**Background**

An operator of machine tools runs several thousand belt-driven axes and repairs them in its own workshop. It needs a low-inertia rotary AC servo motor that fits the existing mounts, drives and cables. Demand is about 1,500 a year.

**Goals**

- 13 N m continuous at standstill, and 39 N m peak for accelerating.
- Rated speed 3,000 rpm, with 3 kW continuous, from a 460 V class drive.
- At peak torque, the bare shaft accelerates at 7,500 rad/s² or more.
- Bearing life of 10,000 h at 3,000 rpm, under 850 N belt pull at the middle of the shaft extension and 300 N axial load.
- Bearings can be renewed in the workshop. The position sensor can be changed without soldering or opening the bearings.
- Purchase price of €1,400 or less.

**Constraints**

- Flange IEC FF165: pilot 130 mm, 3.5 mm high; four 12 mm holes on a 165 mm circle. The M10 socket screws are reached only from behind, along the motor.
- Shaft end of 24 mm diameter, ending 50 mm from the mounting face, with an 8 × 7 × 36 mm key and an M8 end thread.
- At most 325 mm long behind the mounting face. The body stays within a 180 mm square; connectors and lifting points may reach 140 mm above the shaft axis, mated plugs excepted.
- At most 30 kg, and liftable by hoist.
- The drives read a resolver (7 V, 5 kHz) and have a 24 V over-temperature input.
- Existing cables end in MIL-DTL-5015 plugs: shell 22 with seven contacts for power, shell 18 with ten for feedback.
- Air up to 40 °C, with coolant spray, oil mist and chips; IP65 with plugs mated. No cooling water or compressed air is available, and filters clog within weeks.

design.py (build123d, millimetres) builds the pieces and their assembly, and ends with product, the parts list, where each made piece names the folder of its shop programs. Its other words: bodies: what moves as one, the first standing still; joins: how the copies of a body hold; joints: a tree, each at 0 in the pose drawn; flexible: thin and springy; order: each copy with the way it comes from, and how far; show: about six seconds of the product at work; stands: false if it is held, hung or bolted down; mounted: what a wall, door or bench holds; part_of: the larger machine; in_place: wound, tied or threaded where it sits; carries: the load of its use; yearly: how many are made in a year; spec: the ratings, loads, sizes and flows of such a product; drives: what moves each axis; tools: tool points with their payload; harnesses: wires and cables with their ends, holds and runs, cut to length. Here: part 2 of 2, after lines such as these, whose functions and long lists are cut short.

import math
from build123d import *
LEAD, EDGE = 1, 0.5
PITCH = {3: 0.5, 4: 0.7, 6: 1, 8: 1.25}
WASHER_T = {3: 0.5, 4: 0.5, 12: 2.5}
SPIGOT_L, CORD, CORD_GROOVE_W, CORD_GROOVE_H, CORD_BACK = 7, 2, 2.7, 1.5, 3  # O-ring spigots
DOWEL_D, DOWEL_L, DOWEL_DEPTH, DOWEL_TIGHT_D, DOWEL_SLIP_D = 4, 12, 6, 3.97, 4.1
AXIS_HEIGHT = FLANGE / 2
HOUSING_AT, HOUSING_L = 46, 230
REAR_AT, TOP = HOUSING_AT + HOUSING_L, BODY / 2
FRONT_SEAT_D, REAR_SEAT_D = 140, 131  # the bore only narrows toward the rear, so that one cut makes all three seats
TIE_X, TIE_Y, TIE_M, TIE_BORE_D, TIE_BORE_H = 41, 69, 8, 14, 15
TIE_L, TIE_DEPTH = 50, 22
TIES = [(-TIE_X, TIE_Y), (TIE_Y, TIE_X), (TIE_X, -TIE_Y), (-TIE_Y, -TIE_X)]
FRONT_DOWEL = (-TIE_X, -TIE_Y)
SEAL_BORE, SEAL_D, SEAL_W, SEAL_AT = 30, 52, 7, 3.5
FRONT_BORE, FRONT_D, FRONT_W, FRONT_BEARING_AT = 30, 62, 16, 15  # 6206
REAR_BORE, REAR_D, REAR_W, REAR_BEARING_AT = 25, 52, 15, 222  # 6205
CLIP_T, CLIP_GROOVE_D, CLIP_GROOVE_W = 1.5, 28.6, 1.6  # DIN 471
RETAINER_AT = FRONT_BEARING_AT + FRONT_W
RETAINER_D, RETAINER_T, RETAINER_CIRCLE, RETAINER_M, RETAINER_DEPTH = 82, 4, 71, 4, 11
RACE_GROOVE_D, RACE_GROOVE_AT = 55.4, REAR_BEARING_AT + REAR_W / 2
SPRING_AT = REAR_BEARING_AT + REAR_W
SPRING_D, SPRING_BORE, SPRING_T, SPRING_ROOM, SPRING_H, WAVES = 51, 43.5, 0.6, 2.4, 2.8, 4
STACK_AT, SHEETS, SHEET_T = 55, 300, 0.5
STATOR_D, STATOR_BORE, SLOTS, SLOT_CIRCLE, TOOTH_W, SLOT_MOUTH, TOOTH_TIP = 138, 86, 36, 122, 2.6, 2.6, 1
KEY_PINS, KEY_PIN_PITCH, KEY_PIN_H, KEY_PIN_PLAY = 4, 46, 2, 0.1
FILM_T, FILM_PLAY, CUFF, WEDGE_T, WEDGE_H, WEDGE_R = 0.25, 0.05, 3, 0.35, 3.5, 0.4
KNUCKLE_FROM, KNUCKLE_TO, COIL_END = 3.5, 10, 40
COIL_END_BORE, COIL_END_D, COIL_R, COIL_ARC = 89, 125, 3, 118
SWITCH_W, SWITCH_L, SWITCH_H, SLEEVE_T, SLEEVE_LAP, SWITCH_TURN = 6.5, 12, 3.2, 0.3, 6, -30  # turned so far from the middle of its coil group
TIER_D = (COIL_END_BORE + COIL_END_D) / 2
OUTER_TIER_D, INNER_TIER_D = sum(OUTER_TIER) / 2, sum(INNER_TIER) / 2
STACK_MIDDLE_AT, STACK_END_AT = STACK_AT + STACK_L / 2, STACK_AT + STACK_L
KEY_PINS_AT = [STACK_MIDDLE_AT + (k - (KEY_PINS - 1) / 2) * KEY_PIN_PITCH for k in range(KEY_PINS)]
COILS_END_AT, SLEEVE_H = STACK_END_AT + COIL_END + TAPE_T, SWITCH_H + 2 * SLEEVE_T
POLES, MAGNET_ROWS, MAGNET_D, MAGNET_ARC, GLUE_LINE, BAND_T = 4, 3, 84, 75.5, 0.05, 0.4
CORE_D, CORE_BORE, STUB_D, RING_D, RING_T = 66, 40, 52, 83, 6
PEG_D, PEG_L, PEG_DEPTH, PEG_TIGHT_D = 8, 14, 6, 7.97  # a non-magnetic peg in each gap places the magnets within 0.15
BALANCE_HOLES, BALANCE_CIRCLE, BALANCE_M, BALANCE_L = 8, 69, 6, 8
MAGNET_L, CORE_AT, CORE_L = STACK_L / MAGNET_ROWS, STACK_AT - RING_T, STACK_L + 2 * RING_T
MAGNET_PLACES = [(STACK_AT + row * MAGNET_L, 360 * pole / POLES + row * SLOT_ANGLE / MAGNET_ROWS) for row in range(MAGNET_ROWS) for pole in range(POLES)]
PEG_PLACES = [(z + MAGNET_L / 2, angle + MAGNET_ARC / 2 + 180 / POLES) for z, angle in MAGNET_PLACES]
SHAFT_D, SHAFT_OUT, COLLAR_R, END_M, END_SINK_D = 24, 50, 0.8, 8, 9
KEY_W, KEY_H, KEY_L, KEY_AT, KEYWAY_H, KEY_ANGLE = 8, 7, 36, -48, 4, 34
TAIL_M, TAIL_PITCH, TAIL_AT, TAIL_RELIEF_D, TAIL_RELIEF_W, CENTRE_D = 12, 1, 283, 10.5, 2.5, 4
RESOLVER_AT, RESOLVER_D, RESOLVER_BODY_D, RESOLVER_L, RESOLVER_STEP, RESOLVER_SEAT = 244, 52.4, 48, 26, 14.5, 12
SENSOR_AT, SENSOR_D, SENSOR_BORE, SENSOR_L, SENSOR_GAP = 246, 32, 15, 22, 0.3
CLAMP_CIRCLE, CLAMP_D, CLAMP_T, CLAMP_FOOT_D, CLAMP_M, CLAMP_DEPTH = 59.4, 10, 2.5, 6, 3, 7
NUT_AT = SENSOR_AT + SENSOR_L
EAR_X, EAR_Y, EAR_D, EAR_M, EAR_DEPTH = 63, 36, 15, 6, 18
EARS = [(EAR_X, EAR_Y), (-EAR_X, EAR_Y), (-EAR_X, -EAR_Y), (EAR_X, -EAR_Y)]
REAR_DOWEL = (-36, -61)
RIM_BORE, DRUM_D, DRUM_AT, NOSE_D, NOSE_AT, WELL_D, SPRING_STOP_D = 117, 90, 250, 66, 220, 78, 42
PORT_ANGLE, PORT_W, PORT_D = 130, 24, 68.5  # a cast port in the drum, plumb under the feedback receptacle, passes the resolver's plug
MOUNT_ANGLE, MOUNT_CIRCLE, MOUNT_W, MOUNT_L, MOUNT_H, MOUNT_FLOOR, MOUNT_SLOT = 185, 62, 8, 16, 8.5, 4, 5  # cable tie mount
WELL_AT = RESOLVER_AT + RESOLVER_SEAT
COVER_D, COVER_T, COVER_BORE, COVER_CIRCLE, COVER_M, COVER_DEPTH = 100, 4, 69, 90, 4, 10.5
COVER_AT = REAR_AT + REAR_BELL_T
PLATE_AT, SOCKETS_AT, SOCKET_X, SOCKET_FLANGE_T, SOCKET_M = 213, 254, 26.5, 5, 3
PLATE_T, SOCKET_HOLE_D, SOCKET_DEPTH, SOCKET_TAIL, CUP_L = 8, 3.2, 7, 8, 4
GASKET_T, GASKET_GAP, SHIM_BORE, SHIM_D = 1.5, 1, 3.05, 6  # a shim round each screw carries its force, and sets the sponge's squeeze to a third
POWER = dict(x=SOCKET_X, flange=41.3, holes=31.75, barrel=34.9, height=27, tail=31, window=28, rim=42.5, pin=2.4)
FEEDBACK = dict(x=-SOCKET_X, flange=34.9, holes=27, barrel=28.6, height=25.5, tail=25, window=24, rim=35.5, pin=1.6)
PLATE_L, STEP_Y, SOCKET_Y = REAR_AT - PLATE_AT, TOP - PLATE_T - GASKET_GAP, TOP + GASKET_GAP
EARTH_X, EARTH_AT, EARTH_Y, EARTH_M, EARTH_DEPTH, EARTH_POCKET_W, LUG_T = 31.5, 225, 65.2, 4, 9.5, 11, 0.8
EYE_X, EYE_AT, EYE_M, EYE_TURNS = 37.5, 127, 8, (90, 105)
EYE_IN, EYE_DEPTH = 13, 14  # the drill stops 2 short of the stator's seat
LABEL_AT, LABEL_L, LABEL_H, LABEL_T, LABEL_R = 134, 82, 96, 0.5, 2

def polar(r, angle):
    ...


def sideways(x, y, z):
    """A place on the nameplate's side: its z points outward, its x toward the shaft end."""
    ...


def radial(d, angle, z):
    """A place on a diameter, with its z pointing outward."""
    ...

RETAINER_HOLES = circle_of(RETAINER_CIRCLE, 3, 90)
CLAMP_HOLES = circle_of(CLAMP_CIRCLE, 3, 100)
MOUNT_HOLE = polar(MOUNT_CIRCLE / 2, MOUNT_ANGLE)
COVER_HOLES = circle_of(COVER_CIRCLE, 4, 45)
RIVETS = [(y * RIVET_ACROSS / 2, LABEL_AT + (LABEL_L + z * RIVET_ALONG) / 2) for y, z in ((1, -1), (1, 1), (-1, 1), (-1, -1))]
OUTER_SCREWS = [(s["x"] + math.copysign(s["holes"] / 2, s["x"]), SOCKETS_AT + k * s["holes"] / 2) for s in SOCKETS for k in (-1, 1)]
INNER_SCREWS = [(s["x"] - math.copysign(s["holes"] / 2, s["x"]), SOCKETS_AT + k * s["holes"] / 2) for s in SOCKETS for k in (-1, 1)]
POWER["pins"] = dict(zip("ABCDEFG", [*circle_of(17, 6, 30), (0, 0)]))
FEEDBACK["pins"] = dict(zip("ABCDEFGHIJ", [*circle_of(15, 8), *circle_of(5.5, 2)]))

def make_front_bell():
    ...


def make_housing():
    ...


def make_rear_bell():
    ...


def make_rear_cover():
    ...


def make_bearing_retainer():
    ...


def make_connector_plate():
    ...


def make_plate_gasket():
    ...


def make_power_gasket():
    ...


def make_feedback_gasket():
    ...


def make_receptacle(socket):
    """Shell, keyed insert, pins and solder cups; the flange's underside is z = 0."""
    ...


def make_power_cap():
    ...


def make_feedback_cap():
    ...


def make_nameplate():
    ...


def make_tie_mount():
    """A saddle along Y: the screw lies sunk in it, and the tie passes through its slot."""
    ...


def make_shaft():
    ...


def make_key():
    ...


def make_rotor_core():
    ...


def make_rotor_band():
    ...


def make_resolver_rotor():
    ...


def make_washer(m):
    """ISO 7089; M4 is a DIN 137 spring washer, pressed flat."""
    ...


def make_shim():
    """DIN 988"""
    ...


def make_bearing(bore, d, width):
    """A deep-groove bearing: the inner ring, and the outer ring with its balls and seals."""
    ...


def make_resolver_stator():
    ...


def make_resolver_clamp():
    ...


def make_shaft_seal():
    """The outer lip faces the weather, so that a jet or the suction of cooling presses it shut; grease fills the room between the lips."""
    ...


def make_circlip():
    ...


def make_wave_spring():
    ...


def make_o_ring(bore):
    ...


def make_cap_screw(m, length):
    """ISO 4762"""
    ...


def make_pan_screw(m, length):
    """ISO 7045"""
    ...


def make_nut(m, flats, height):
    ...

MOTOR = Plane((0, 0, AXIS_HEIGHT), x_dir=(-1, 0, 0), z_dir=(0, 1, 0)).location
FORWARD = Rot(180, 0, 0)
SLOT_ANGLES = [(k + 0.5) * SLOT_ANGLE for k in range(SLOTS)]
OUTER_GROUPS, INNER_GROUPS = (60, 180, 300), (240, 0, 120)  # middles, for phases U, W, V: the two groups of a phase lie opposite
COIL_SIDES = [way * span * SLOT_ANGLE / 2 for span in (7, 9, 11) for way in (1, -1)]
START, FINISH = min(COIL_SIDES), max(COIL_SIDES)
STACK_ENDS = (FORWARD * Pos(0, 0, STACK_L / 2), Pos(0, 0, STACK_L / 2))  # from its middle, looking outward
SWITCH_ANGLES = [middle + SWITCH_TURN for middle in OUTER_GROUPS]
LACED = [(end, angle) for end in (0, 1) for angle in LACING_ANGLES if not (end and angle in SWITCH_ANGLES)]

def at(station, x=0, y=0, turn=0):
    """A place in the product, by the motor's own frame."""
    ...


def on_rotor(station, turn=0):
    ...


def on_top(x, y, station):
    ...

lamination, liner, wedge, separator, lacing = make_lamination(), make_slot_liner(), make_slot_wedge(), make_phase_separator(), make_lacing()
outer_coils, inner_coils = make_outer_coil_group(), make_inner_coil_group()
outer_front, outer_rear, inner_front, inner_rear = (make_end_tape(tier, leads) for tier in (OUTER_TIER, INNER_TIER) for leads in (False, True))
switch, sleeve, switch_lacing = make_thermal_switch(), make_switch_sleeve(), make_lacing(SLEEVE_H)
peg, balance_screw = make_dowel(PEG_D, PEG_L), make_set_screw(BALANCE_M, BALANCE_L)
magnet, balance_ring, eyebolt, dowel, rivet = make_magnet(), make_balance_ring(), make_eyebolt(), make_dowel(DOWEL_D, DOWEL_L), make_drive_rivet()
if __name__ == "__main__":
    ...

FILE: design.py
    front_inner, front_outer = make_bearing(FRONT_BORE, FRONT_D, FRONT_W)
    rear_inner, rear_outer = make_bearing(REAR_BORE, REAR_D, REAR_W)
    tie_screw, ear_screw, small_screw, clamp_screw = make_cap_screw(TIE_M, TIE_L), make_cap_screw(EAR_M, 25), make_cap_screw(COVER_M, 12), make_cap_screw(CLAMP_M, 10)
    long_screw, short_screw, washer = make_pan_screw(SOCKET_M, 20), make_pan_screw(SOCKET_M, 12), make_washer(SOCKET_M)
    clamp, shim, flange_y, squeeze = make_resolver_clamp(), make_shim(), SOCKET_Y + SOCKET_FLANGE_T, (GASKET_T - GASKET_GAP) / 2
    assembly = Compound(children=[
        at(HOUSING_AT) * make_housing(),  # Housing-1
        at(0) * make_front_bell(),  # Front bell-1
        at(REAR_AT) * make_rear_bell(),  # Rear bell-1
        at(COVER_AT) * make_rear_cover(),  # Rear cover-1
        *[at(TIE_BORE_H, x, y) * FORWARD * tie_screw for x, y in TIES],  # Front bell screw
        *[at(COVER_AT, x, y) * ear_screw for x, y in EARS],  # Rear bell screw
        *[at(COVER_AT + COVER_T, x, y) * small_screw for x, y in COVER_HOLES],  # Cover screw
        at(HOUSING_AT - DOWEL_DEPTH, *FRONT_DOWEL) * dowel,  # Dowel-1
        at(REAR_AT - DOWEL_DEPTH, *REAR_DOWEL) * dowel,  # Dowel-2
        *[MOTOR * radial(STATOR_D - 2 * KEY_PIN_H, 270, z) * dowel for z in KEY_PINS_AT],  # Dowel
        at(HOUSING_AT + CORD_BACK) * make_o_ring(FRONT_SEAT_D - 2 * CORD_GROOVE_H),  # Front O-ring-1
        at(REAR_AT - CORD_BACK) * make_o_ring(REAR_SEAT_D - 2 * CORD_GROOVE_H),  # Rear O-ring-1
        at(COVER_AT - CORD_BACK) * make_o_ring(WELL_D - 2 * CORD_GROOVE_H),  # Cover O-ring-1
        *[at(STACK_AT + k * SHEET_T) * lamination for k in range(SHEETS)],  # Lamination
        *[at(STACK_AT - CUFF, turn=a) * liner for a in SLOT_ANGLES],  # Slot liner
        *[at(STACK_AT - CUFF, turn=a) * wedge for a in SLOT_ANGLES],  # Slot wedge
        *[at(STACK_MIDDLE_AT, turn=a) * outer_coils for a in OUTER_GROUPS],  # Outer coil group
        *[at(STACK_MIDDLE_AT, turn=a) * inner_coils for a in INNER_GROUPS],  # Inner coil group
        *[at(STACK_AT, turn=a) * FORWARD * outer_front for a in OUTER_GROUPS],  # Outer front tape
        *[at(STACK_END_AT, turn=a) * outer_rear for a in OUTER_GROUPS],  # Outer rear tape
        *[at(STACK_AT, turn=a) * FORWARD * inner_front for a in INNER_GROUPS],  # Inner front tape
        *[at(STACK_END_AT, turn=a) * inner_rear for a in INNER_GROUPS],  # Inner rear tape
        *[at(z) * separator for z in (STACK_AT - COIL_END + COIL_R, STACK_END_AT + KNUCKLE_TO + COIL_R)],  # Phase separator
        *[at(STACK_MIDDLE_AT, turn=a) * STACK_ENDS[end] * lacing for end, a in LACED],  # Lacing
        *[at(COILS_END_AT + SLEEVE_H / 2, *polar(OUTER_TIER_D / 2, a), a) * switch for a in SWITCH_ANGLES],  # Thermal switch
        *[at(COILS_END_AT + SLEEVE_H / 2, *polar(OUTER_TIER_D / 2, a), a) * sleeve for a in SWITCH_ANGLES],  # Switch sleeve
        *[at(STACK_END_AT, turn=a) * switch_lacing for a in SWITCH_ANGLES],  # Switch lacing
        on_rotor(0) * make_shaft(),  # Shaft-1
        on_rotor(KEY_AT) * Pos(0, SHAFT_D / 2 - KEYWAY_H) * make_key(),  # Key-1
        on_rotor(CORE_AT) * make_rotor_core(),  # Rotor core-1
        *[on_rotor(0) * radial(CORE_D - 2 * PEG_DEPTH, angle, z) * peg for z, angle in PEG_PLACES],  # Magnet peg
        *[on_rotor(z, angle) * magnet for z, angle in MAGNET_PLACES],  # Magnet
        on_rotor(STACK_AT) * make_rotor_band(),  # Rotor band-1
        *[on_rotor(z) * balance_ring for z in (CORE_AT, STACK_END_AT)],  # Balance ring
        *[on_rotor(STACK_MIDDLE_AT) * end * Pos(0, BALANCE_CIRCLE / 2, BALANCE_L + EDGE) * balance_screw for end in STACK_ENDS],  # Balancing screw
        at(FRONT_BEARING_AT) * front_inner,  # Front bearing inner-1
        at(FRONT_BEARING_AT) * front_outer,  # Front bearing outer-1
        at(RETAINER_AT) * make_bearing_retainer(),  # Bearing retainer-1
        *[at(RETAINER_AT + RETAINER_T, x, y) * small_screw for x, y in RETAINER_HOLES],  # Retainer screw
        on_rotor(FRONT_BEARING_AT - CLIP_T) * make_circlip(),  # Circlip-1
        at(SEAL_AT) * make_shaft_seal(),  # Shaft seal-1
        at(REAR_BEARING_AT) * rear_inner,  # Rear bearing inner-1
        at(REAR_BEARING_AT) * rear_outer,  # Rear bearing outer-1
        at(RACE_GROOVE_AT) * make_o_ring(REAR_D),  # Bearing O-ring-1
        at(SPRING_AT + SPRING_ROOM / 2) * make_wave_spring(),  # Wave spring-1
        at(RESOLVER_AT) * make_resolver_stator(),  # Resolver stator-1
        on_rotor(SENSOR_AT) * make_resolver_rotor(),  # Resolver rotor-1
        on_rotor(NUT_AT) * make_washer(TAIL_M),  # Resolver washer-1
        on_rotor(NUT_AT + WASHER_T[TAIL_M]) * make_nut(TAIL_M, 18, 10.8),  # Resolver nut-1
        *[at(RESOLVER_AT + RESOLVER_STEP, x, y) * clamp for x, y in CLAMP_HOLES],  # Resolver clamp
        *[at(RESOLVER_AT + RESOLVER_STEP + CLAMP_T, x, y) * clamp_screw for x, y in CLAMP_HOLES],  # Clamp screw
        at(WELL_AT, *MOUNT_HOLE, MOUNT_ANGLE) * make_tie_mount(),  # Tie mount-1
        at(WELL_AT + MOUNT_FLOOR, *MOUNT_HOLE) * clamp_screw,  # Mount screw-1
        on_top(EARTH_X, EARTH_Y + LUG_T, EARTH_AT) * make_washer(EARTH_M),  # Earth washer-1
        on_top(EARTH_X, EARTH_Y + LUG_T + WASHER_T[EARTH_M], EARTH_AT) * make_pan_screw(EARTH_M, 8),  # Earth screw-1
        *[on_top(x, STEP_Y, z) * shim for x, z in OUTER_SCREWS],  # Plate shim
        *[on_top(x, TOP, z) * shim for x, z in OUTER_SCREWS + INNER_SCREWS],  # Receptacle shim
        on_top(0, STEP_Y - squeeze, SOCKETS_AT) * make_plate_gasket(),  # Plate gasket-1
        on_top(0, TOP - PLATE_T, SOCKETS_AT) * make_connector_plate(),  # Connector plate-1
        on_top(POWER["x"], TOP - squeeze, SOCKETS_AT) * make_power_gasket(),  # Power gasket-1
        on_top(FEEDBACK["x"], TOP - squeeze, SOCKETS_AT) * make_feedback_gasket(),  # Feedback gasket-1
        on_top(POWER["x"], SOCKET_Y, SOCKETS_AT) * make_receptacle(POWER),  # Power receptacle-1
        on_top(FEEDBACK["x"], SOCKET_Y, SOCKETS_AT) * make_receptacle(FEEDBACK),  # Feedback receptacle-1
        *[on_top(x, flange_y, z) * washer for x, z in OUTER_SCREWS + INNER_SCREWS],  # Receptacle washer
        *[on_top(x, flange_y + WASHER_T[SOCKET_M], z) * long_screw for x, z in OUTER_SCREWS],  # Long receptacle screw
        *[on_top(x, flange_y + WASHER_T[SOCKET_M], z) * short_screw for x, z in INNER_SCREWS],  # Short receptacle screw
        on_top(POWER["x"], SOCKET_Y + POWER["height"], SOCKETS_AT) * make_power_cap(),  # Power cap-1
        on_top(FEEDBACK["x"], SOCKET_Y + FEEDBACK["height"], SOCKETS_AT) * make_feedback_cap(),  # Feedback cap-1
        *[on_top(x, TOP, EYE_AT) * Rot(0, 0, turn) * eyebolt for x, turn in zip((EYE_X, -EYE_X), EYE_TURNS)],  # Eyebolt
        MOTOR * sideways(TOP, 0, LABEL_AT + LABEL_L / 2) * make_nameplate(),  # Nameplate-1
        *[MOTOR * sideways(TOP + LABEL_T, y, z) * rivet for y, z in RIVETS],  # Drive rivet
    ])


def copies(name, count, first=1):
    return [f"{name}-{k}" for k in range(first, first + count)]


def put(names, way, travel):
    return {"put": [names] if isinstance(names, str) else names, "from": way, "travel": travel}


def screw_down(receptacle, first):
    """The steps that fit a receptacle, whose screws are numbered from first."""
    return [put(receptacle, ABOVE, 25), put(copies("Receptacle washer", 2, first) + copies("Receptacle washer", 2, first + len(OUTER_SCREWS)), ABOVE, 30),
            put(copies("Long receptacle screw", 2, first) + copies("Short receptacle screw", 2, first), ABOVE, 45)]


def outward(angle):
    """The radial direction at that angle of the motor's frame, in the product's."""
    x, y = polar(1, angle)
    return [-x, 0, y]


FRONT, REAR, ABOVE, BELOW, LEFT = [0, -1, 0], [0, 1, 0], [0, 0, 1], [0, 0, -1], [-1, 0, 0]
BLACK, BLUE, RED, FILM = "#2a2729 paint", "#161a4a paint", "#e8323c plastic", "#efe9d8 plastic"
LAMINATIONS, LINERS, WEDGES = copies("Lamination", SHEETS), copies("Slot liner", SLOTS), copies("Slot wedge", SLOTS)
GROUP_AT = dict(zip(OUTER_GROUPS + INNER_GROUPS, copies("Outer coil group", 3) + copies("Inner coil group", 3)))
COIL_IN_SLOT = {(middle + side) % 360: name for middle, name in GROUP_AT.items() for side in COIL_SIDES}
MAGNETS = copies("Magnet", POLES * MAGNET_ROWS)
PEGS, SWITCHES, SLEEVES = copies("Magnet peg", len(PEG_PLACES)), copies("Thermal switch", 3), copies("Switch sleeve", 3)
TAPE_AT = {(end, middle): group.replace("coil group", f"{side} tape") for middle, group in GROUP_AT.items() for end, side in enumerate(("front", "rear"))}
LACING_AT = dict(zip([*LACED, *[(1, angle) for angle in SWITCH_ANGLES]], copies("Lacing", len(LACED)) + copies("Switch lacing", 3)))
COPPER = "enamelled copper wire 2 x 1.0, class H, inverter grade, wound to 3 coils of 27 turns: motor winding 460 V 8.9 A"
LAMINATE = "aramid-polyester-aramid laminate NMN, for a class H system, 180 C"
TAPE = {"bought": "glass-backed polyimide tape 12 x 0.1, class H, half-lapped", "material": "fabric", "finish": "#c98f3c fabric"}
CORD_TIE = {"bought": "aramid lacing cord, flat 1 x 0.5, class H", "material": "fabric", "finish": "white fabric", "grams": 0.1}
FRONT_BEARING, REAR_BEARING = (f"ball bearing {size}, C3, FKM seals, grease for 160 C" for size in ("6206-2RS, 30 x 62 x 16", "6205-2RS, 25 x 52 x 15"))
RESOLVER = "frameless brushless resolver, size 21, 7 V 5 kHz, for 155 C"
LOCKED = (("Front bell screw", 4, "Housing-1"), ("Rear bell screw", 4, "Housing-1"), ("Long receptacle screw", 4, "Housing-1"), ("Short receptacle screw", 4, "Connector plate-1"),
          ("Retainer screw", 3, "Front bell-1"), ("Cover screw", 4, "Rear bell-1"), ("Clamp screw", 3, "Rear bell-1"), ("Mount screw", 1, "Rear bell-1"),
          ("Resolver nut", 1, "Shaft-1"), ("Eyebolt", 2, "Housing-1"))
SHIM = {"bought": "shim washer DIN 988 3 x 6 x 1", "material": "stainless steel", "finish": "stainless steel", "grams": 0.17}


def spot(d, angle, station):
    """A point of the product on a circle about the shaft."""
    x, y = polar(d / 2, angle)
    return [-x, station, AXIS_HEIGHT + y]


def coil_lead(middle, end):
    """Where the start or the finish of the coil group about that angle leaves its outermost slot, at the rear coil ends."""
    d = OUTER_TIER_D if middle % 360 in OUTER_GROUPS else INNER_TIER_D
    return {"on": COIL_IN_SLOT[(middle + end) % 360], "by": "lead", "at": spot(d, middle + end, COILS_END_AT), "out": REAR}


def along_coils(d, start, stop, steps=5):
    """Points between two angles, just behind the coil ends."""
    return [spot(d, start + (stop - start) * k / steps, DRESSED_AT) for k in range(1, steps)]


def solder_cups(name, socket, pins):
    cups = {pin: [socket["pins"][pin][0] - socket["x"], SOCKETS_AT + socket["pins"][pin][1], AXIS_HEIGHT + SOCKET_Y - SOCKET_TAIL - CUP_L] for pin in pins}
    return {"on": name, "by": "solder", "at": [sum(axis) / len(pins) for axis in zip(*cups.values())], "out": BELOW, "pins": cups}


def switch_leads(name, angle):
    """Where the two leads leave the mouth of a thermal switch's sleeve."""
    way = outward(angle - 90)
    mouth = [middle + (SWITCH_L / 2 + SLEEVE_LAP) * step for middle, step in zip(spot(OUTER_TIER_D, angle, COILS_END_AT + SLEEVE_H / 2), way)]
    return {"on": name, "by": "lead", "at": mouth, "out": way, "row": outward(angle), "pitch": 1}


def along_rim(*angles):
    """Points on the outer edge of the coil ends, where the switches' sleeved pair is led."""
    return [spot(SIGNAL_WAY_D, angle, SIGNAL_AT) for angle in angles]


def past_switch(angle):
    """The pair's way from the lacing before the switch at that angle, over it, and on to the lacing before the next."""
    return [spot(SIGNAL_WAY_D, angle - 14, DRESSED_AT), spot(SIGNAL_WAY_D, angle + 8, DRESSED_AT), *along_rim(*range(angle + 25, angle + 80, 17))]


def link(phase, middle):
    """The wire from the finish of a phase's first coil group to the start of the opposite one."""
    return {"name": f"Link {phase}", "after": "Lacing-1", "ends": {"a": coil_lead(middle, FINISH), "b": coil_lead(middle + 180, START)},
            "runs": [{"via": ["a", 74, *along_coils(TIER_D, middle + FINISH, middle + 180 + START), "b"], "dressed": True}],
            "wires": [[f"{phase} link", "a.1", "b.1", f"{PHASE_WIRE} white", STALL_AMPS]]}


# Supply: the external drive gives U, V and W, up to 460 V and 8.9 A (27 A for seconds), on pins A to C of the power receptacle; D is earth, E to G are free.
# Each phase runs from its pin through one coil group, a link and the opposite group to the star point, through all six from start to finish.
# The sequence U, V, W turns the shaft clockwise, seen from its end (IEC 60034-8); the resolver counts up that way.
# The drive excites the resolver with 7 V, 50 mA on pins A and B of the feedback receptacle, and reads sine on C and D, cosine on E and F:
# three twisted pairs in a screen, which runs from the resolver's case to pin I.
# Its 24 V, 10 mA input reads the three thermal switches, one on each phase, in series on G and H. Fuses, I2t limit and stop circuit are the drive's
STALL_AMPS, PHASE_WIRE, SIGNAL_WIRE = 8.9, "AWG16 PTFE 600 V", "AWG26 PTFE"
PHASES = {"U": OUTER_GROUPS[0], "W": INNER_GROUPS[1], "V": OUTER_GROUPS[2]}
RESOLVER_LEADS = (("R1", "white"), ("R2", "orange"), ("S1", "red"), ("S3", "black"), ("S2", "yellow"), ("S4", "blue"), ("Screen", "grey"))
RESOLVER_LEAD_ANGLE, PLUG_ANGLE, STAR_ANGLE, WAY_D, DRESSED_AT = 40, 295, 207, (DRUM_D + REAR_SEAT_D) / 2, COILS_END_AT + 7
CABLE_D, SIGNAL_WAY_D, SIGNAL_AT = 4, COIL_END_D - 1, COILS_END_AT + 2
CABLE_AT, CABLE_TIE_ANGLE = WELL_AT + MOUNT_H + CABLE_D / 2, MOUNT_ANGLE + math.degrees(2 * MOUNT_SLOT / MOUNT_CIRCLE)
PLUG = {"by": "Nano-Fit 2x4", "at": spot(MOUNT_CIRCLE, PLUG_ANGLE, CABLE_AT + 1), "row": REAR, "after": "Feedback receptacle-1"}  # keyed and latched, gold contacts, for 125 C
HARNESSES = [
    *[link(phase, middle) for phase, middle in PHASES.items()],
    {"name": "Star point", "after": "Lacing-1",
     "ends": {**{phase: {**coil_lead(middle + 180, FINISH), "by": "weld"} for phase, middle in PHASES.items()},
              "star": {"by": "splice", "at": spot(OUTER_TIER_D, STAR_ANGLE, DRESSED_AT), "along": outward(STAR_ANGLE + 90)}},
     "runs": [{"via": [phase, length, *way, "star"], "dressed": True}
              for phase, length, way in zip(PHASES, (87, 32, 35), (along_coils(TIER_D, PHASES["U"] + 180 + FINISH, STAR_ANGLE + 10), [], []))],
     "wires": [["N", f"{phase}.1", "star.1", f"{PHASE_WIRE} white", STALL_AMPS] for phase in PHASES]},
    {"name": "Power", "after": "Earth screw-1",
     "ends": {"socket": solder_cups("Power receptacle-1", POWER, "ABCD"), **{phase: coil_lead(middle, START) for phase, middle in PHASES.items()},
              "earth": {"on": "Earth screw-1", "by": "ring M4", "at": [-EARTH_X, EARTH_AT, AXIS_HEIGHT + EARTH_Y], "out": REAR, "row": ABOVE}},
     "holds": {"tape": {"by": "tape", "on": LACING_AT[1, 30], "at": spot(WAY_D, 30, DRESSED_AT), "along": outward(120)},
               "lower tape": {"by": "tape", "on": LACING_AT[1, 330], "at": spot(TIER_D, 330, COILS_END_AT + 6.5), "along": outward(60)},
               "fork": {"at": [-SOCKET_X, SOCKETS_AT, AXIS_HEIGHT + 53], "along": ABOVE}},
     "runs": [["socket", 14, "fork"], ["fork", 62, spot(WAY_D + 6, 42, SOCKETS_AT), spot(WAY_D + 6, 55, COILS_END_AT + 4), "earth"],
              {"via": ["fork", 75, spot(WAY_D, 40, SOCKETS_AT + 11), spot(WAY_D, 50, SOCKETS_AT), "tape"], "cover": "white braid"},
              {"via": ["tape", 28, "U"], "dressed": True}, {"via": ["tape", 58, *along_coils(INNER_TIER_D, 30, -30), "lower tape"], "dressed": True},
              {"via": ["lower tape", 27, "W"], "dressed": True}, {"via": ["lower tape", 89, *along_coils(OUTER_TIER_D, 330, 245), "V"], "dressed": True}],
     "wires": [*[[phase, f"socket.{pin}", f"{phase}.1", f"{PHASE_WIRE} {colour}", STALL_AMPS] for phase, pin, colour in zip("UVW", "ABC", ("red", "yellow", "blue"))],
               ["PE", "socket.D", "earth.1", f"{PHASE_WIRE} green-yellow"]]},
    {"name": "Resolver leads", "after": "Clamp screw-1",
     "ends": {"plug": {**PLUG, "out": outward(PLUG_ANGLE + 90), "mates": "Feedback cable.plug"},
              "resolver": {"on": "Resolver stator-1", "by": "lead", "at": spot(RESOLVER_BODY_D - 6, RESOLVER_LEAD_ANGLE, RESOLVER_AT + RESOLVER_L), "out": REAR,
                           "row": outward(RESOLVER_LEAD_ANGLE + 90), "pitch": 1}},
     "runs": [{"via": ["plug", 55, spot(MOUNT_CIRCLE - 4, PLUG_ANGLE + 60, REAR_AT + 2), "resolver"], "cover": "twisted"}],
     "wires": [[net, f"plug.{k}", f"resolver.{k}", f"{SIGNAL_WIRE} {colour}", 0.05] for k, (net, colour) in enumerate(RESOLVER_LEADS, 1)]},
    {"name": "Feedback cable", "after": "Clamp screw-1",
     "ends": {"socket": solder_cups("Feedback receptacle-1", FEEDBACK, "ABCDEFI"),
              "plug": {**PLUG, "out": outward(PLUG_ANGLE - 90), "mates": "Resolver leads.plug"}},
     "holds": {"tie": {"tie": "Tie mount-1", "at": spot(MOUNT_CIRCLE, CABLE_TIE_ANGLE, CABLE_AT), "along": outward(CABLE_TIE_ANGLE + 90), "after": "Feedback receptacle-1"}},
     "runs": [["socket", 78, spot(WELL_D + 6, PORT_ANGLE, CABLE_AT - 3), "tie", 51, spot(MOUNT_CIRCLE, PLUG_ANGLE - 55, CABLE_AT + EDGE), "plug"]],
     "cables": [{"kind": "3x2x0.14 screened PTFE twisted pairs, 600 V", "d": CABLE_D, "from": "socket", "to": "plug",
                 "cores": [[net, pin, str(k), colour, 0.05] for k, (pin, (net, colour)) in enumerate(zip("ABCDEFI", RESOLVER_LEADS), 1)]}]},
    {"name": "Thermal switches", "after": "Earth screw-1",
     "ends": {"socket": solder_cups("Feedback receptacle-1", FEEDBACK, "GH"), **{phase: switch_leads(name, angle) for phase, name, angle in zip(PHASES, SWITCHES, SWITCH_ANGLES)}},
     "holds": {f"by {phase}": {"by": "tape", "on": LACING_AT[1, angle - 30], "at": along_rim(angle - 30)[0], "along": outward(angle + 60)} for phase, angle in zip(PHASES, SWITCH_ANGLES)},
     "runs": [{"via": ["socket", 95, spot(WAY_D, 108, SOCKETS_AT + 3), spot(WAY_D + 6, 85, SOCKETS_AT + 2), *along_rim(100), "by W"], "cover": "white braid"},
              *[{"via": [f"by {first}", 131, *past_switch(angle), f"by {second}"], "cover": "white braid", "dressed": True} for first, second, angle in zip("WV", "VU", SWITCH_ANGLES[1:])],
              *[{"via": [f"by {phase}", 20, phase], "dressed": True} for phase in PHASES]],
     "wires": [[f"TS{k}", a, b, f"{SIGNAL_WIRE} 600 V brown", 0.01] for k, (a, b) in enumerate((("socket.G", "W.1"), ("W.2", "V.1"), ("V.2", "U.1"), ("U.2", "socket.H")), 1)]},
]

product = {
    "name": "AC servo motor, 165 mm flange, 13 N m",
    "yearly": 1500,  # of this frame and stack length
    "pieces": {
        "Housing": {"folder": "housing", "material": "aluminium 6063-T6", "finish": BLACK,
                    "threads": [{"male": False, "d": EYE_M, "pitch": PITCH[EYE_M], "from": [x, TOP, EYE_AT - HOUSING_AT], "to": [x, TOP - EYE_DEPTH, EYE_AT - HOUSING_AT]} for x in (EYE_X, -EYE_X)]},
        "Front bell": {"folder": "front_bell", "material": "cast iron", "finish": BLACK},
        "Rear bell": {"folder": "rear_bell", "material": "aluminium A356", "finish": BLACK},
        "Rear cover": {"folder": "rear_cover", "material": "aluminium 6061-T6", "finish": BLACK},
        "Connector plate": {"folder": "connector_plate", "material": "aluminium 6061-T6", "finish": BLACK},
        # The three gaskets are closed-cell fluororubber sponge, for oil and 200 C
        "Plate gasket": {"folder": "plate_gasket", "material": "foam", "finish": "black rubber"},
        "Power gasket": {"folder": "power_gasket", "material": "foam", "finish": "black rubber"},
        "Feedback gasket": {"folder": "feedback_gasket", "material": "foam", "finish": "black rubber"},
        # The caps are for shipping, and come off before the motor runs.
        "Power cap": {"folder": "power_cap", "material": "LDPE", "finish": RED, "flexible": True},
        "Feedback cap": {"folder": "feedback_cap", "material": "LDPE", "finish": RED, "flexible": True},
        "Nameplate": {"folder": "nameplate", "material": "aluminium 5052-H32", "finish": "#cfcbbd paint"},
        "Lamination": {"folder": "lamination", "material": "electrical steel M400-50A", "finish": "steel"},
        "Slot liner": {"folder": "slot_liner", "material": "PET", "stock": LAMINATE, "finish": FILM},
        "Slot wedge": {"folder": "slot_wedge", "material": "PET", "stock": LAMINATE, "finish": FILM},
        "Phase separator": {"folder": "phase_separator", "material": "PET", "stock": LAMINATE, "finish": FILM},
        "Shaft": {"folder": "shaft", "material": "steel C45", "finish": BLUE},  # the blue is a rust-preventive film on the free end only, washed off before use
        "Rotor core": {"folder": "rotor_core", "material": "structural steel S355", "finish": "steel"},
        "Balance ring": {"folder": "balance_ring", "material": "aluminium 6061-T6", "finish": "aluminium"},
        "Bearing retainer": {"folder": "bearing_retainer", "material": "mild steel S235", "finish": "zinc steel"},
        "Resolver clamp": {"folder": "resolver_clamp", "material": "stainless steel 303", "finish": "stainless steel"},
        "Outer coil group": {"bought": COPPER + ", outer tier", "material": "copper", "finish": "copper", "grams": 655},
        "Inner coil group": {"bought": COPPER + ", inner tier", "material": "copper", "finish": "copper", "grams": 620},
        "Outer front tape": {**TAPE, "grams": 3.3},
        "Outer rear tape": {**TAPE, "grams": 3.3},
        "Inner front tape": {**TAPE, "grams": 2.8},
        "Inner rear tape": {**TAPE, "grams": 2.8},
        "Lacing": CORD_TIE,
        "Switch lacing": CORD_TIE,
        "Thermal switch": {"bought": "bimetal thermal switch, normally closed, 160 C, contacts 250 V 2.5 A, case proof to 2 kV, with leads", "finish": "white plastic", "grams": 2},
        "Switch sleeve": {"bought": "aramid-polyimide insulating cap for a thermal switch, two layers, proof to 4 kV, 200 C", "material": "aramid paper", "finish": FILM, "grams": 0.1},
        "Tie mount": {"bought": "screw-on cable tie mount for M3, PEEK, with an ETFE tie, 150 C", "material": "PEEK", "finish": "#c9bda0 plastic", "grams": 0.8},
        "Magnet": {"bought": "La-Co ferrite arc magnet FB12H, Br 0.46 T, HcJ 430 kA/m, R33 x R42 x 50, 75.5 degrees", "material": "ferrite", "finish": "#3c3c40 plastic", "grams": 109},
        "Rotor band": {"bought": "resin-coated glass banding tape, wound to 0.4", "material": "glass fibre", "finish": "#c9b779 plastic", "grams": 30},
        "Key": {"bought": "parallel key DIN 6885 B 8 x 7 x 36", "material": "steel", "finish": BLUE, "grams": 16},
        "Front bearing inner": {"bought": FRONT_BEARING, "material": "steel", "finish": "steel", "grams": 60},
        "Front bearing outer": {"bought": FRONT_BEARING, "material": "steel", "finish": "steel", "grams": 140},
        "Rear bearing inner": {"bought": REAR_BEARING, "material": "steel", "finish": "steel", "grams": 38},
        "Rear bearing outer": {"bought": REAR_BEARING, "material": "steel", "finish": "steel", "grams": 90},
        "Circlip": {"bought": "circlip DIN 471 30 x 1.5", "material": "spring steel", "finish": "blackened steel", "grams": 3.3, "flexible": True},
        "Wave spring": {"bought": "bearing preload wave washer 51 x 43.5 x 0.6, free height 3.6, 140 N at 2.4 mm", "material": "spring steel", "finish": "blackened steel", "grams": 2.6, "flexible": True},
        "Shaft seal": {"bought": "radial shaft seal DIN 3760 AS 30 x 52 x 7 FKM, two lips, filled with grease for 160 C", "material": "rubber FKM", "finish": "black rubber", "grams": 14},
        "Front O-ring": {"bought": "ORING 137x2", "material": "rubber FKM"},
        "Rear O-ring": {"bought": "ORING 128x2", "material": "rubber FKM"},
        "Cover O-ring": {"bought": "ORING 75x2", "material": "rubber FKM"},
        "Bearing O-ring": {"bought": "ORING 52x2", "material": "rubber FKM"},
        "Resolver stator": {"bought": RESOLVER, "material": "steel", "finish": "stainless steel", "grams": 190},
        "Resolver rotor": {"bought": RESOLVER, "material": "steel", "finish": "steel", "grams": 90},
        "Power receptacle": {"bought": "receptacle MS3102E22-28P, 7 pins, 23 A 500 V, 41 A for seconds", "material": "aluminium", "finish": BLACK, "grams": 65},
        "Feedback receptacle": {"bought": "receptacle MS3102E18-1P, 10 pins, 13 A", "material": "aluminium", "finish": BLACK, "grams": 42},
        "Eyebolt": {"bought": "forged lifting eyebolt DIN 580 M8, 140 kg in a straight lift", "material": "steel", "finish": "#45402f paint", "grams": 50,
                    "threads": [{"male": True, "d": EYE_M, "pitch": PITCH[EYE_M], "from": [0, 0, 0], "to": [0, 0, -EYE_IN]}]},
        "Front bell screw": {"bought": "ISO4762 M8x50", "finish": "blackened steel"},
        "Rear bell screw": {"bought": "ISO4762 M6x25", "finish": BLACK},
        "Cover screw": {"bought": "ISO4762 M4x12", "finish": BLACK},
        "Retainer screw": {"bought": "ISO4762 M4x12"},
        "Clamp screw": {"bought": "ISO4762 M3x10"},
        "Mount screw": {"bought": "ISO4762 M3x10"},
        "Balancing screw": {"bought": "ISO4026 M6x8"},
        "Magnet peg": {"bought": "ISO2338 8x14", "material": "stainless steel 303", "finish": "stainless steel"},
        "Earth screw": {"bought": "ISO7045 M4x8"},
        "Earth washer": {"bought": "DIN137 M4"},
        "Plate shim": SHIM,
        "Receptacle shim": SHIM,
        "Long receptacle screw": {"bought": "ISO7045 M3x20", "finish": BLACK},
        "Short receptacle screw": {"bought": "ISO7045 M3x12", "finish": BLACK},
        "Receptacle washer": {"bought": "ISO7089 M3", "finish": BLACK},
        "Resolver washer": {"bought": "ISO7089 M12"},
        "Resolver nut": {"bought": "ISO4032 M12x1"},
        "Dowel": {"bought": "ISO2338 4x12"},
        "Drive rivet": {"bought": "grooved drive rivet ISO 8746 2.5 x 6", "material": "steel", "finish": "zinc steel", "grams": 0.4},
    },
    "bodies": {
        "frame": ["Housing-1"],
        "rotor": ["Shaft-1", "Key-1", "Rotor core-1", *MAGNETS, "Rotor band-1", *copies("Balance ring", 2), "Front bearing inner-1", "Rear bearing inner-1",
                  *PEGS, *copies("Balancing screw", 2), "Circlip-1", "Resolver rotor-1", "Resolver washer-1", "Resolver nut-1"],
    },
    "joins": [
        *[[a, b, "weld"] for a, b in zip(LAMINATIONS, LAMINATIONS[1:])],
        *[[sheet, "Housing-1", "press"] for sheet in (LAMINATIONS[3], LAMINATIONS[-4])],
        [LAMINATIONS[SHEETS // 2], "Housing-1", "glue"],
        # The impregnating varnish bonds liners, wedges, coils, tapes and switches.
        *[[film, LAMINATIONS[SHEETS // 2], "glue"] for film in LINERS],
        *[[film, COIL_IN_SLOT[a], "glue"] for films in (LINERS, WEDGES) for film, a in zip(films, SLOT_ANGLES)],
        *[[tape, GROUP_AT[middle], "glue"] for (end, middle), tape in TAPE_AT.items()],
        *[[strip, TAPE_AT[end, OUTER_GROUPS[0]], "glue"] for end, strip in enumerate(copies("Phase separator", 2))],
        *[[cord, TAPE_AT[end, angle // 60 * 60], "tie"] for (end, angle), cord in LACING_AT.items()],
        *[[sleeve, to, "glue"] for sleeve, switch, middle in zip(SLEEVES, SWITCHES, OUTER_GROUPS) for to in (switch, TAPE_AT[1, middle])],
        ["Rotor core-1", "Shaft-1", "press"],  # core and balance rings are shrunk on hot
        ["Key-1", "Shaft-1", "press"],
        *[[end, "Rotor core-1", "press"] for end in copies("Balance ring", 2)],
        *[[pin, "Rotor core-1", "press"] for pin in PEGS],
        # The magnets face north and south in turn round the rotor, and alike along it.
        *[[arc, to, "glue"] for arc in MAGNETS for to in ("Rotor core-1", "Rotor band-1")],
        *[[end, arc, "glue"] for end, row in zip(copies("Balance ring", 2), (MAGNETS[:POLES], MAGNETS[-POLES:])) for arc in row],
        ["Front bearing inner-1", "Shaft-1", "press"],
        ["Rear bearing inner-1", "Shaft-1", "press"],
        ["Shaft seal-1", "Front bell-1", "press"],
        *[[pin, "Housing-1", "press"] for pin in copies("Dowel", 2 + KEY_PINS) + copies("Drive rivet", 4)],
        # Thread-locking adhesive for 180 C secures these; the earth screw has its spring washer.
        *[[screw, to, "glue"] for name, count, to in LOCKED for screw in copies(name, count)],
        *[[screw, end, "glue"] for screw, end in zip(copies("Balancing screw", 2), copies("Balance ring", 2))],
        ["Power cap-1", "Power receptacle-1", "press"],
        ["Feedback cap-1", "Feedback receptacle-1", "press"],
    ],

    "joints": [{"name": "shaft", "type": "hinge", "on": "frame", "moves": "rotor", "at": [0, RETAINER_AT - FRONT_W / 2, AXIS_HEIGHT], "axis": FRONT}],
    # 162 turns a phase give 1.85 N m per ampere cold, and 1.46 with the magnets at 130 C: 8.9 A at stall, 27 A at the peak.
    # At 3000 rpm it generates 336 V cold; 460 V drive the peak torque to about 2600 rpm.
    # A phase has 1.0 ohm cold. Bolted to a machine in air of 40 C, the winding rises 0.25 K a watt: 13 N m at stall loses 340 W, for 125 C.
    # At 3000 rpm iron, seal and bearings add 80 W: the rated 3 kW (9.5 N m) gives 105 C and the full 13 N m 153 C, under the switches' 160 C and the insulation's 180 C.
    "drives": [{"joint": "shaft", "by": ["Outer coil group-1", "Magnet-1"], "rated": 13, "peak": 39, "speed": 18000, "brake": False}],
    "harnesses": HARNESSES,
    "order": [
        {"put": ["Housing-1"]},
        {"group": "stator", "steps": [
            {"put": [LAMINATIONS[0]]},
            *[put(sheet, REAR, 5) for sheet in LAMINATIONS[1:]],
            put(LINERS, REAR, 160),
            put(WEDGES, REAR, 160),  # the inserter pushes each wedge in with its coil, which it draws through the slot's mouth
            {"put": copies("Outer coil group", 3), "in_place": "wound"},
            {"put": copies("Outer front tape", 3) + copies("Outer rear tape", 3), "in_place": "wound"},
            put("Phase separator-1", FRONT, 35),
            put("Phase separator-2", REAR, 35),
            {"put": copies("Inner coil group", 3), "in_place": "wound"},
            {"put": copies("Inner front tape", 3) + copies("Inner rear tape", 3), "in_place": "wound"},
            *[step for sleeve, switch, angle in zip(SLEEVES, SWITCHES, SWITCH_ANGLES) for step in (put(sleeve, REAR, 15), put(switch, outward(angle - 90), 60))],
            {"put": list(LACING_AT.values()), "in_place": "tied"},  # then surge-tested, dipped in varnish and baked
        ]},
        put(copies("Dowel", KEY_PINS, 3), BELOW, 20),  # flush with the fins, and sealed by the stator's epoxy
        put("@stator", FRONT, 220),  # hot and coated with epoxy, along the pins and down to the shoulder
        put("Dowel-1", FRONT, 15),
        put("Dowel-2", REAR, 15),
        {"group": "rotor", "steps": [
            {"put": ["Shaft-1"]},
            put("Rotor core-1", REAR, 240),
            put("Balance ring-1", FRONT, 115),
            *[put(pin, outward(angle - KEY_ANGLE), 25) for pin, (z, angle) in zip(PEGS, PEG_PLACES)],
            *[put(arc, outward(angle + MAGNET_ARC / 2 - KEY_ANGLE), 30) for arc, (z, angle) in zip(MAGNETS, MAGNET_PLACES)],  # not yet magnetised
            put("Balance ring-2", REAR, 80),
            {"put": ["Rotor band-1"], "in_place": "wound"},
            put("Balancing screw-1", FRONT, 20),  # balanced in both planes to G2.5, about 40 g mm a screw, and then magnetised
            put("Balancing screw-2", REAR, 20),
        ]},
        {"group": "drive end", "steps": [
            {"put": ["Front bell-1"]},
            put(["Front bearing outer-1", "Front bearing inner-1"], REAR, 45),
            put("Bearing retainer-1", REAR, 30),
            put(copies("Retainer screw", 3), REAR, 40),
            put("Front O-ring-1", REAR, 15),
            put("@rotor", REAR, 110),
            put("Circlip-1", FRONT, 70),
            put(["Rear bearing inner-1", "Rear bearing outer-1"], REAR, 70),
        ]},
        put("@drive end", FRONT, 260),
        put(copies("Front bell screw", 4), FRONT, 70),
        put("Earth washer-1", ABOVE, 30),
        put("Earth screw-1", ABOVE, 30),
        put("Plate gasket-1", ABOVE, 20),
        put(copies("Plate shim", 4), ABOVE, 20),
        put("Connector plate-1", ABOVE, 20),
        put(["Power gasket-1", "Feedback gasket-1"], ABOVE, 15),
        put(copies("Receptacle shim", 8), ABOVE, 15),
        *screw_down("Power receptacle-1", 1),  # its leads are dressed and inspected through the open rear end
        {"group": "rear end", "steps": [
            {"put": ["Rear bell-1"]},
            put("Wave spring-1", FRONT, 25),
            put("Bearing O-ring-1", FRONT, 20),
            put("Rear O-ring-1", FRONT, 60),
            put("Tie mount-1", REAR, 35),
            put("Mount screw-1", REAR, 40),
        ]},
        put("@rear end", REAR, 70),
        put(copies("Rear bell screw", 4), REAR, 35),
        put("Resolver rotor-1", REAR, 45),
        put("Resolver washer-1", REAR, 25),
        put("Resolver nut-1", REAR, 25),
        put("Resolver stator-1", REAR, 50),
        put(copies("Resolver clamp", 3), REAR, 35),
        put(copies("Clamp screw", 3), REAR, 40),  # tightened once the resolver is turned to its commutation angle
        *screw_down("Feedback receptacle-1", 3),  # its cable, soldered on at the bench, drops plug first through the port, and is plugged and tied in the open well
        {"group": "cover", "steps": [{"put": ["Rear cover-1"]}, put("Cover O-ring-1", FRONT, 15)]},
        put("@cover", REAR, 20),
        put(copies("Cover screw", 4), REAR, 20),
        put("Shaft seal-1", FRONT, 65),
        put("Nameplate-1", LEFT, 15),
        put(copies("Drive rivet", 4), LEFT, 15),
        *[put(eye, ABOVE, 25) for eye in copies("Eyebolt", 2)],  # tightened until the collar seats all round
        put("Key-1", outward(90 - KEY_ANGLE), 15),
        put(["Power cap-1", "Feedback cap-1"], ABOVE, 25),
    ],
    "show": [
        *[{"move": {"shaft": angle}, "seconds": 0.6} for angle in (90, 180, 270)],
        {"move": {"shaft": 1440}, "seconds": 2.4, "steady": True},
        {"move": {"shaft": 0}, "seconds": 2},
    ],
    "tools": [{"on": "Shaft-1", "at": [0, -SHAFT_OUT / 2, AXIS_HEIGHT], "payload_kg": 85}],  # the rated side pull of a belt, 850 N
    "carries": [{"on": ["Shaft-1"], "newtons": 850}],
    "stands": False,
    "mounted": ["Front bell-1"],
    "part_of": "machine tool axis",
    "spec": {
        "grams": 27000, "volts": 460, "watts": 3000, "ip": 65, "mates": [["Front bell-1", "PCD 165"]],
        "loads": [{"joint": "shaft", "newton_metres": 39},
                  {"on": "Shaft-1", "newtons": 850, "way": BELOW, "at": [0, -SHAFT_OUT / 2, AXIS_HEIGHT]},
                  {"on": "Shaft-1", "newtons": 300, "way": REAR, "at": [0, -SHAFT_OUT, AXIS_HEIGHT]}],
    },
}
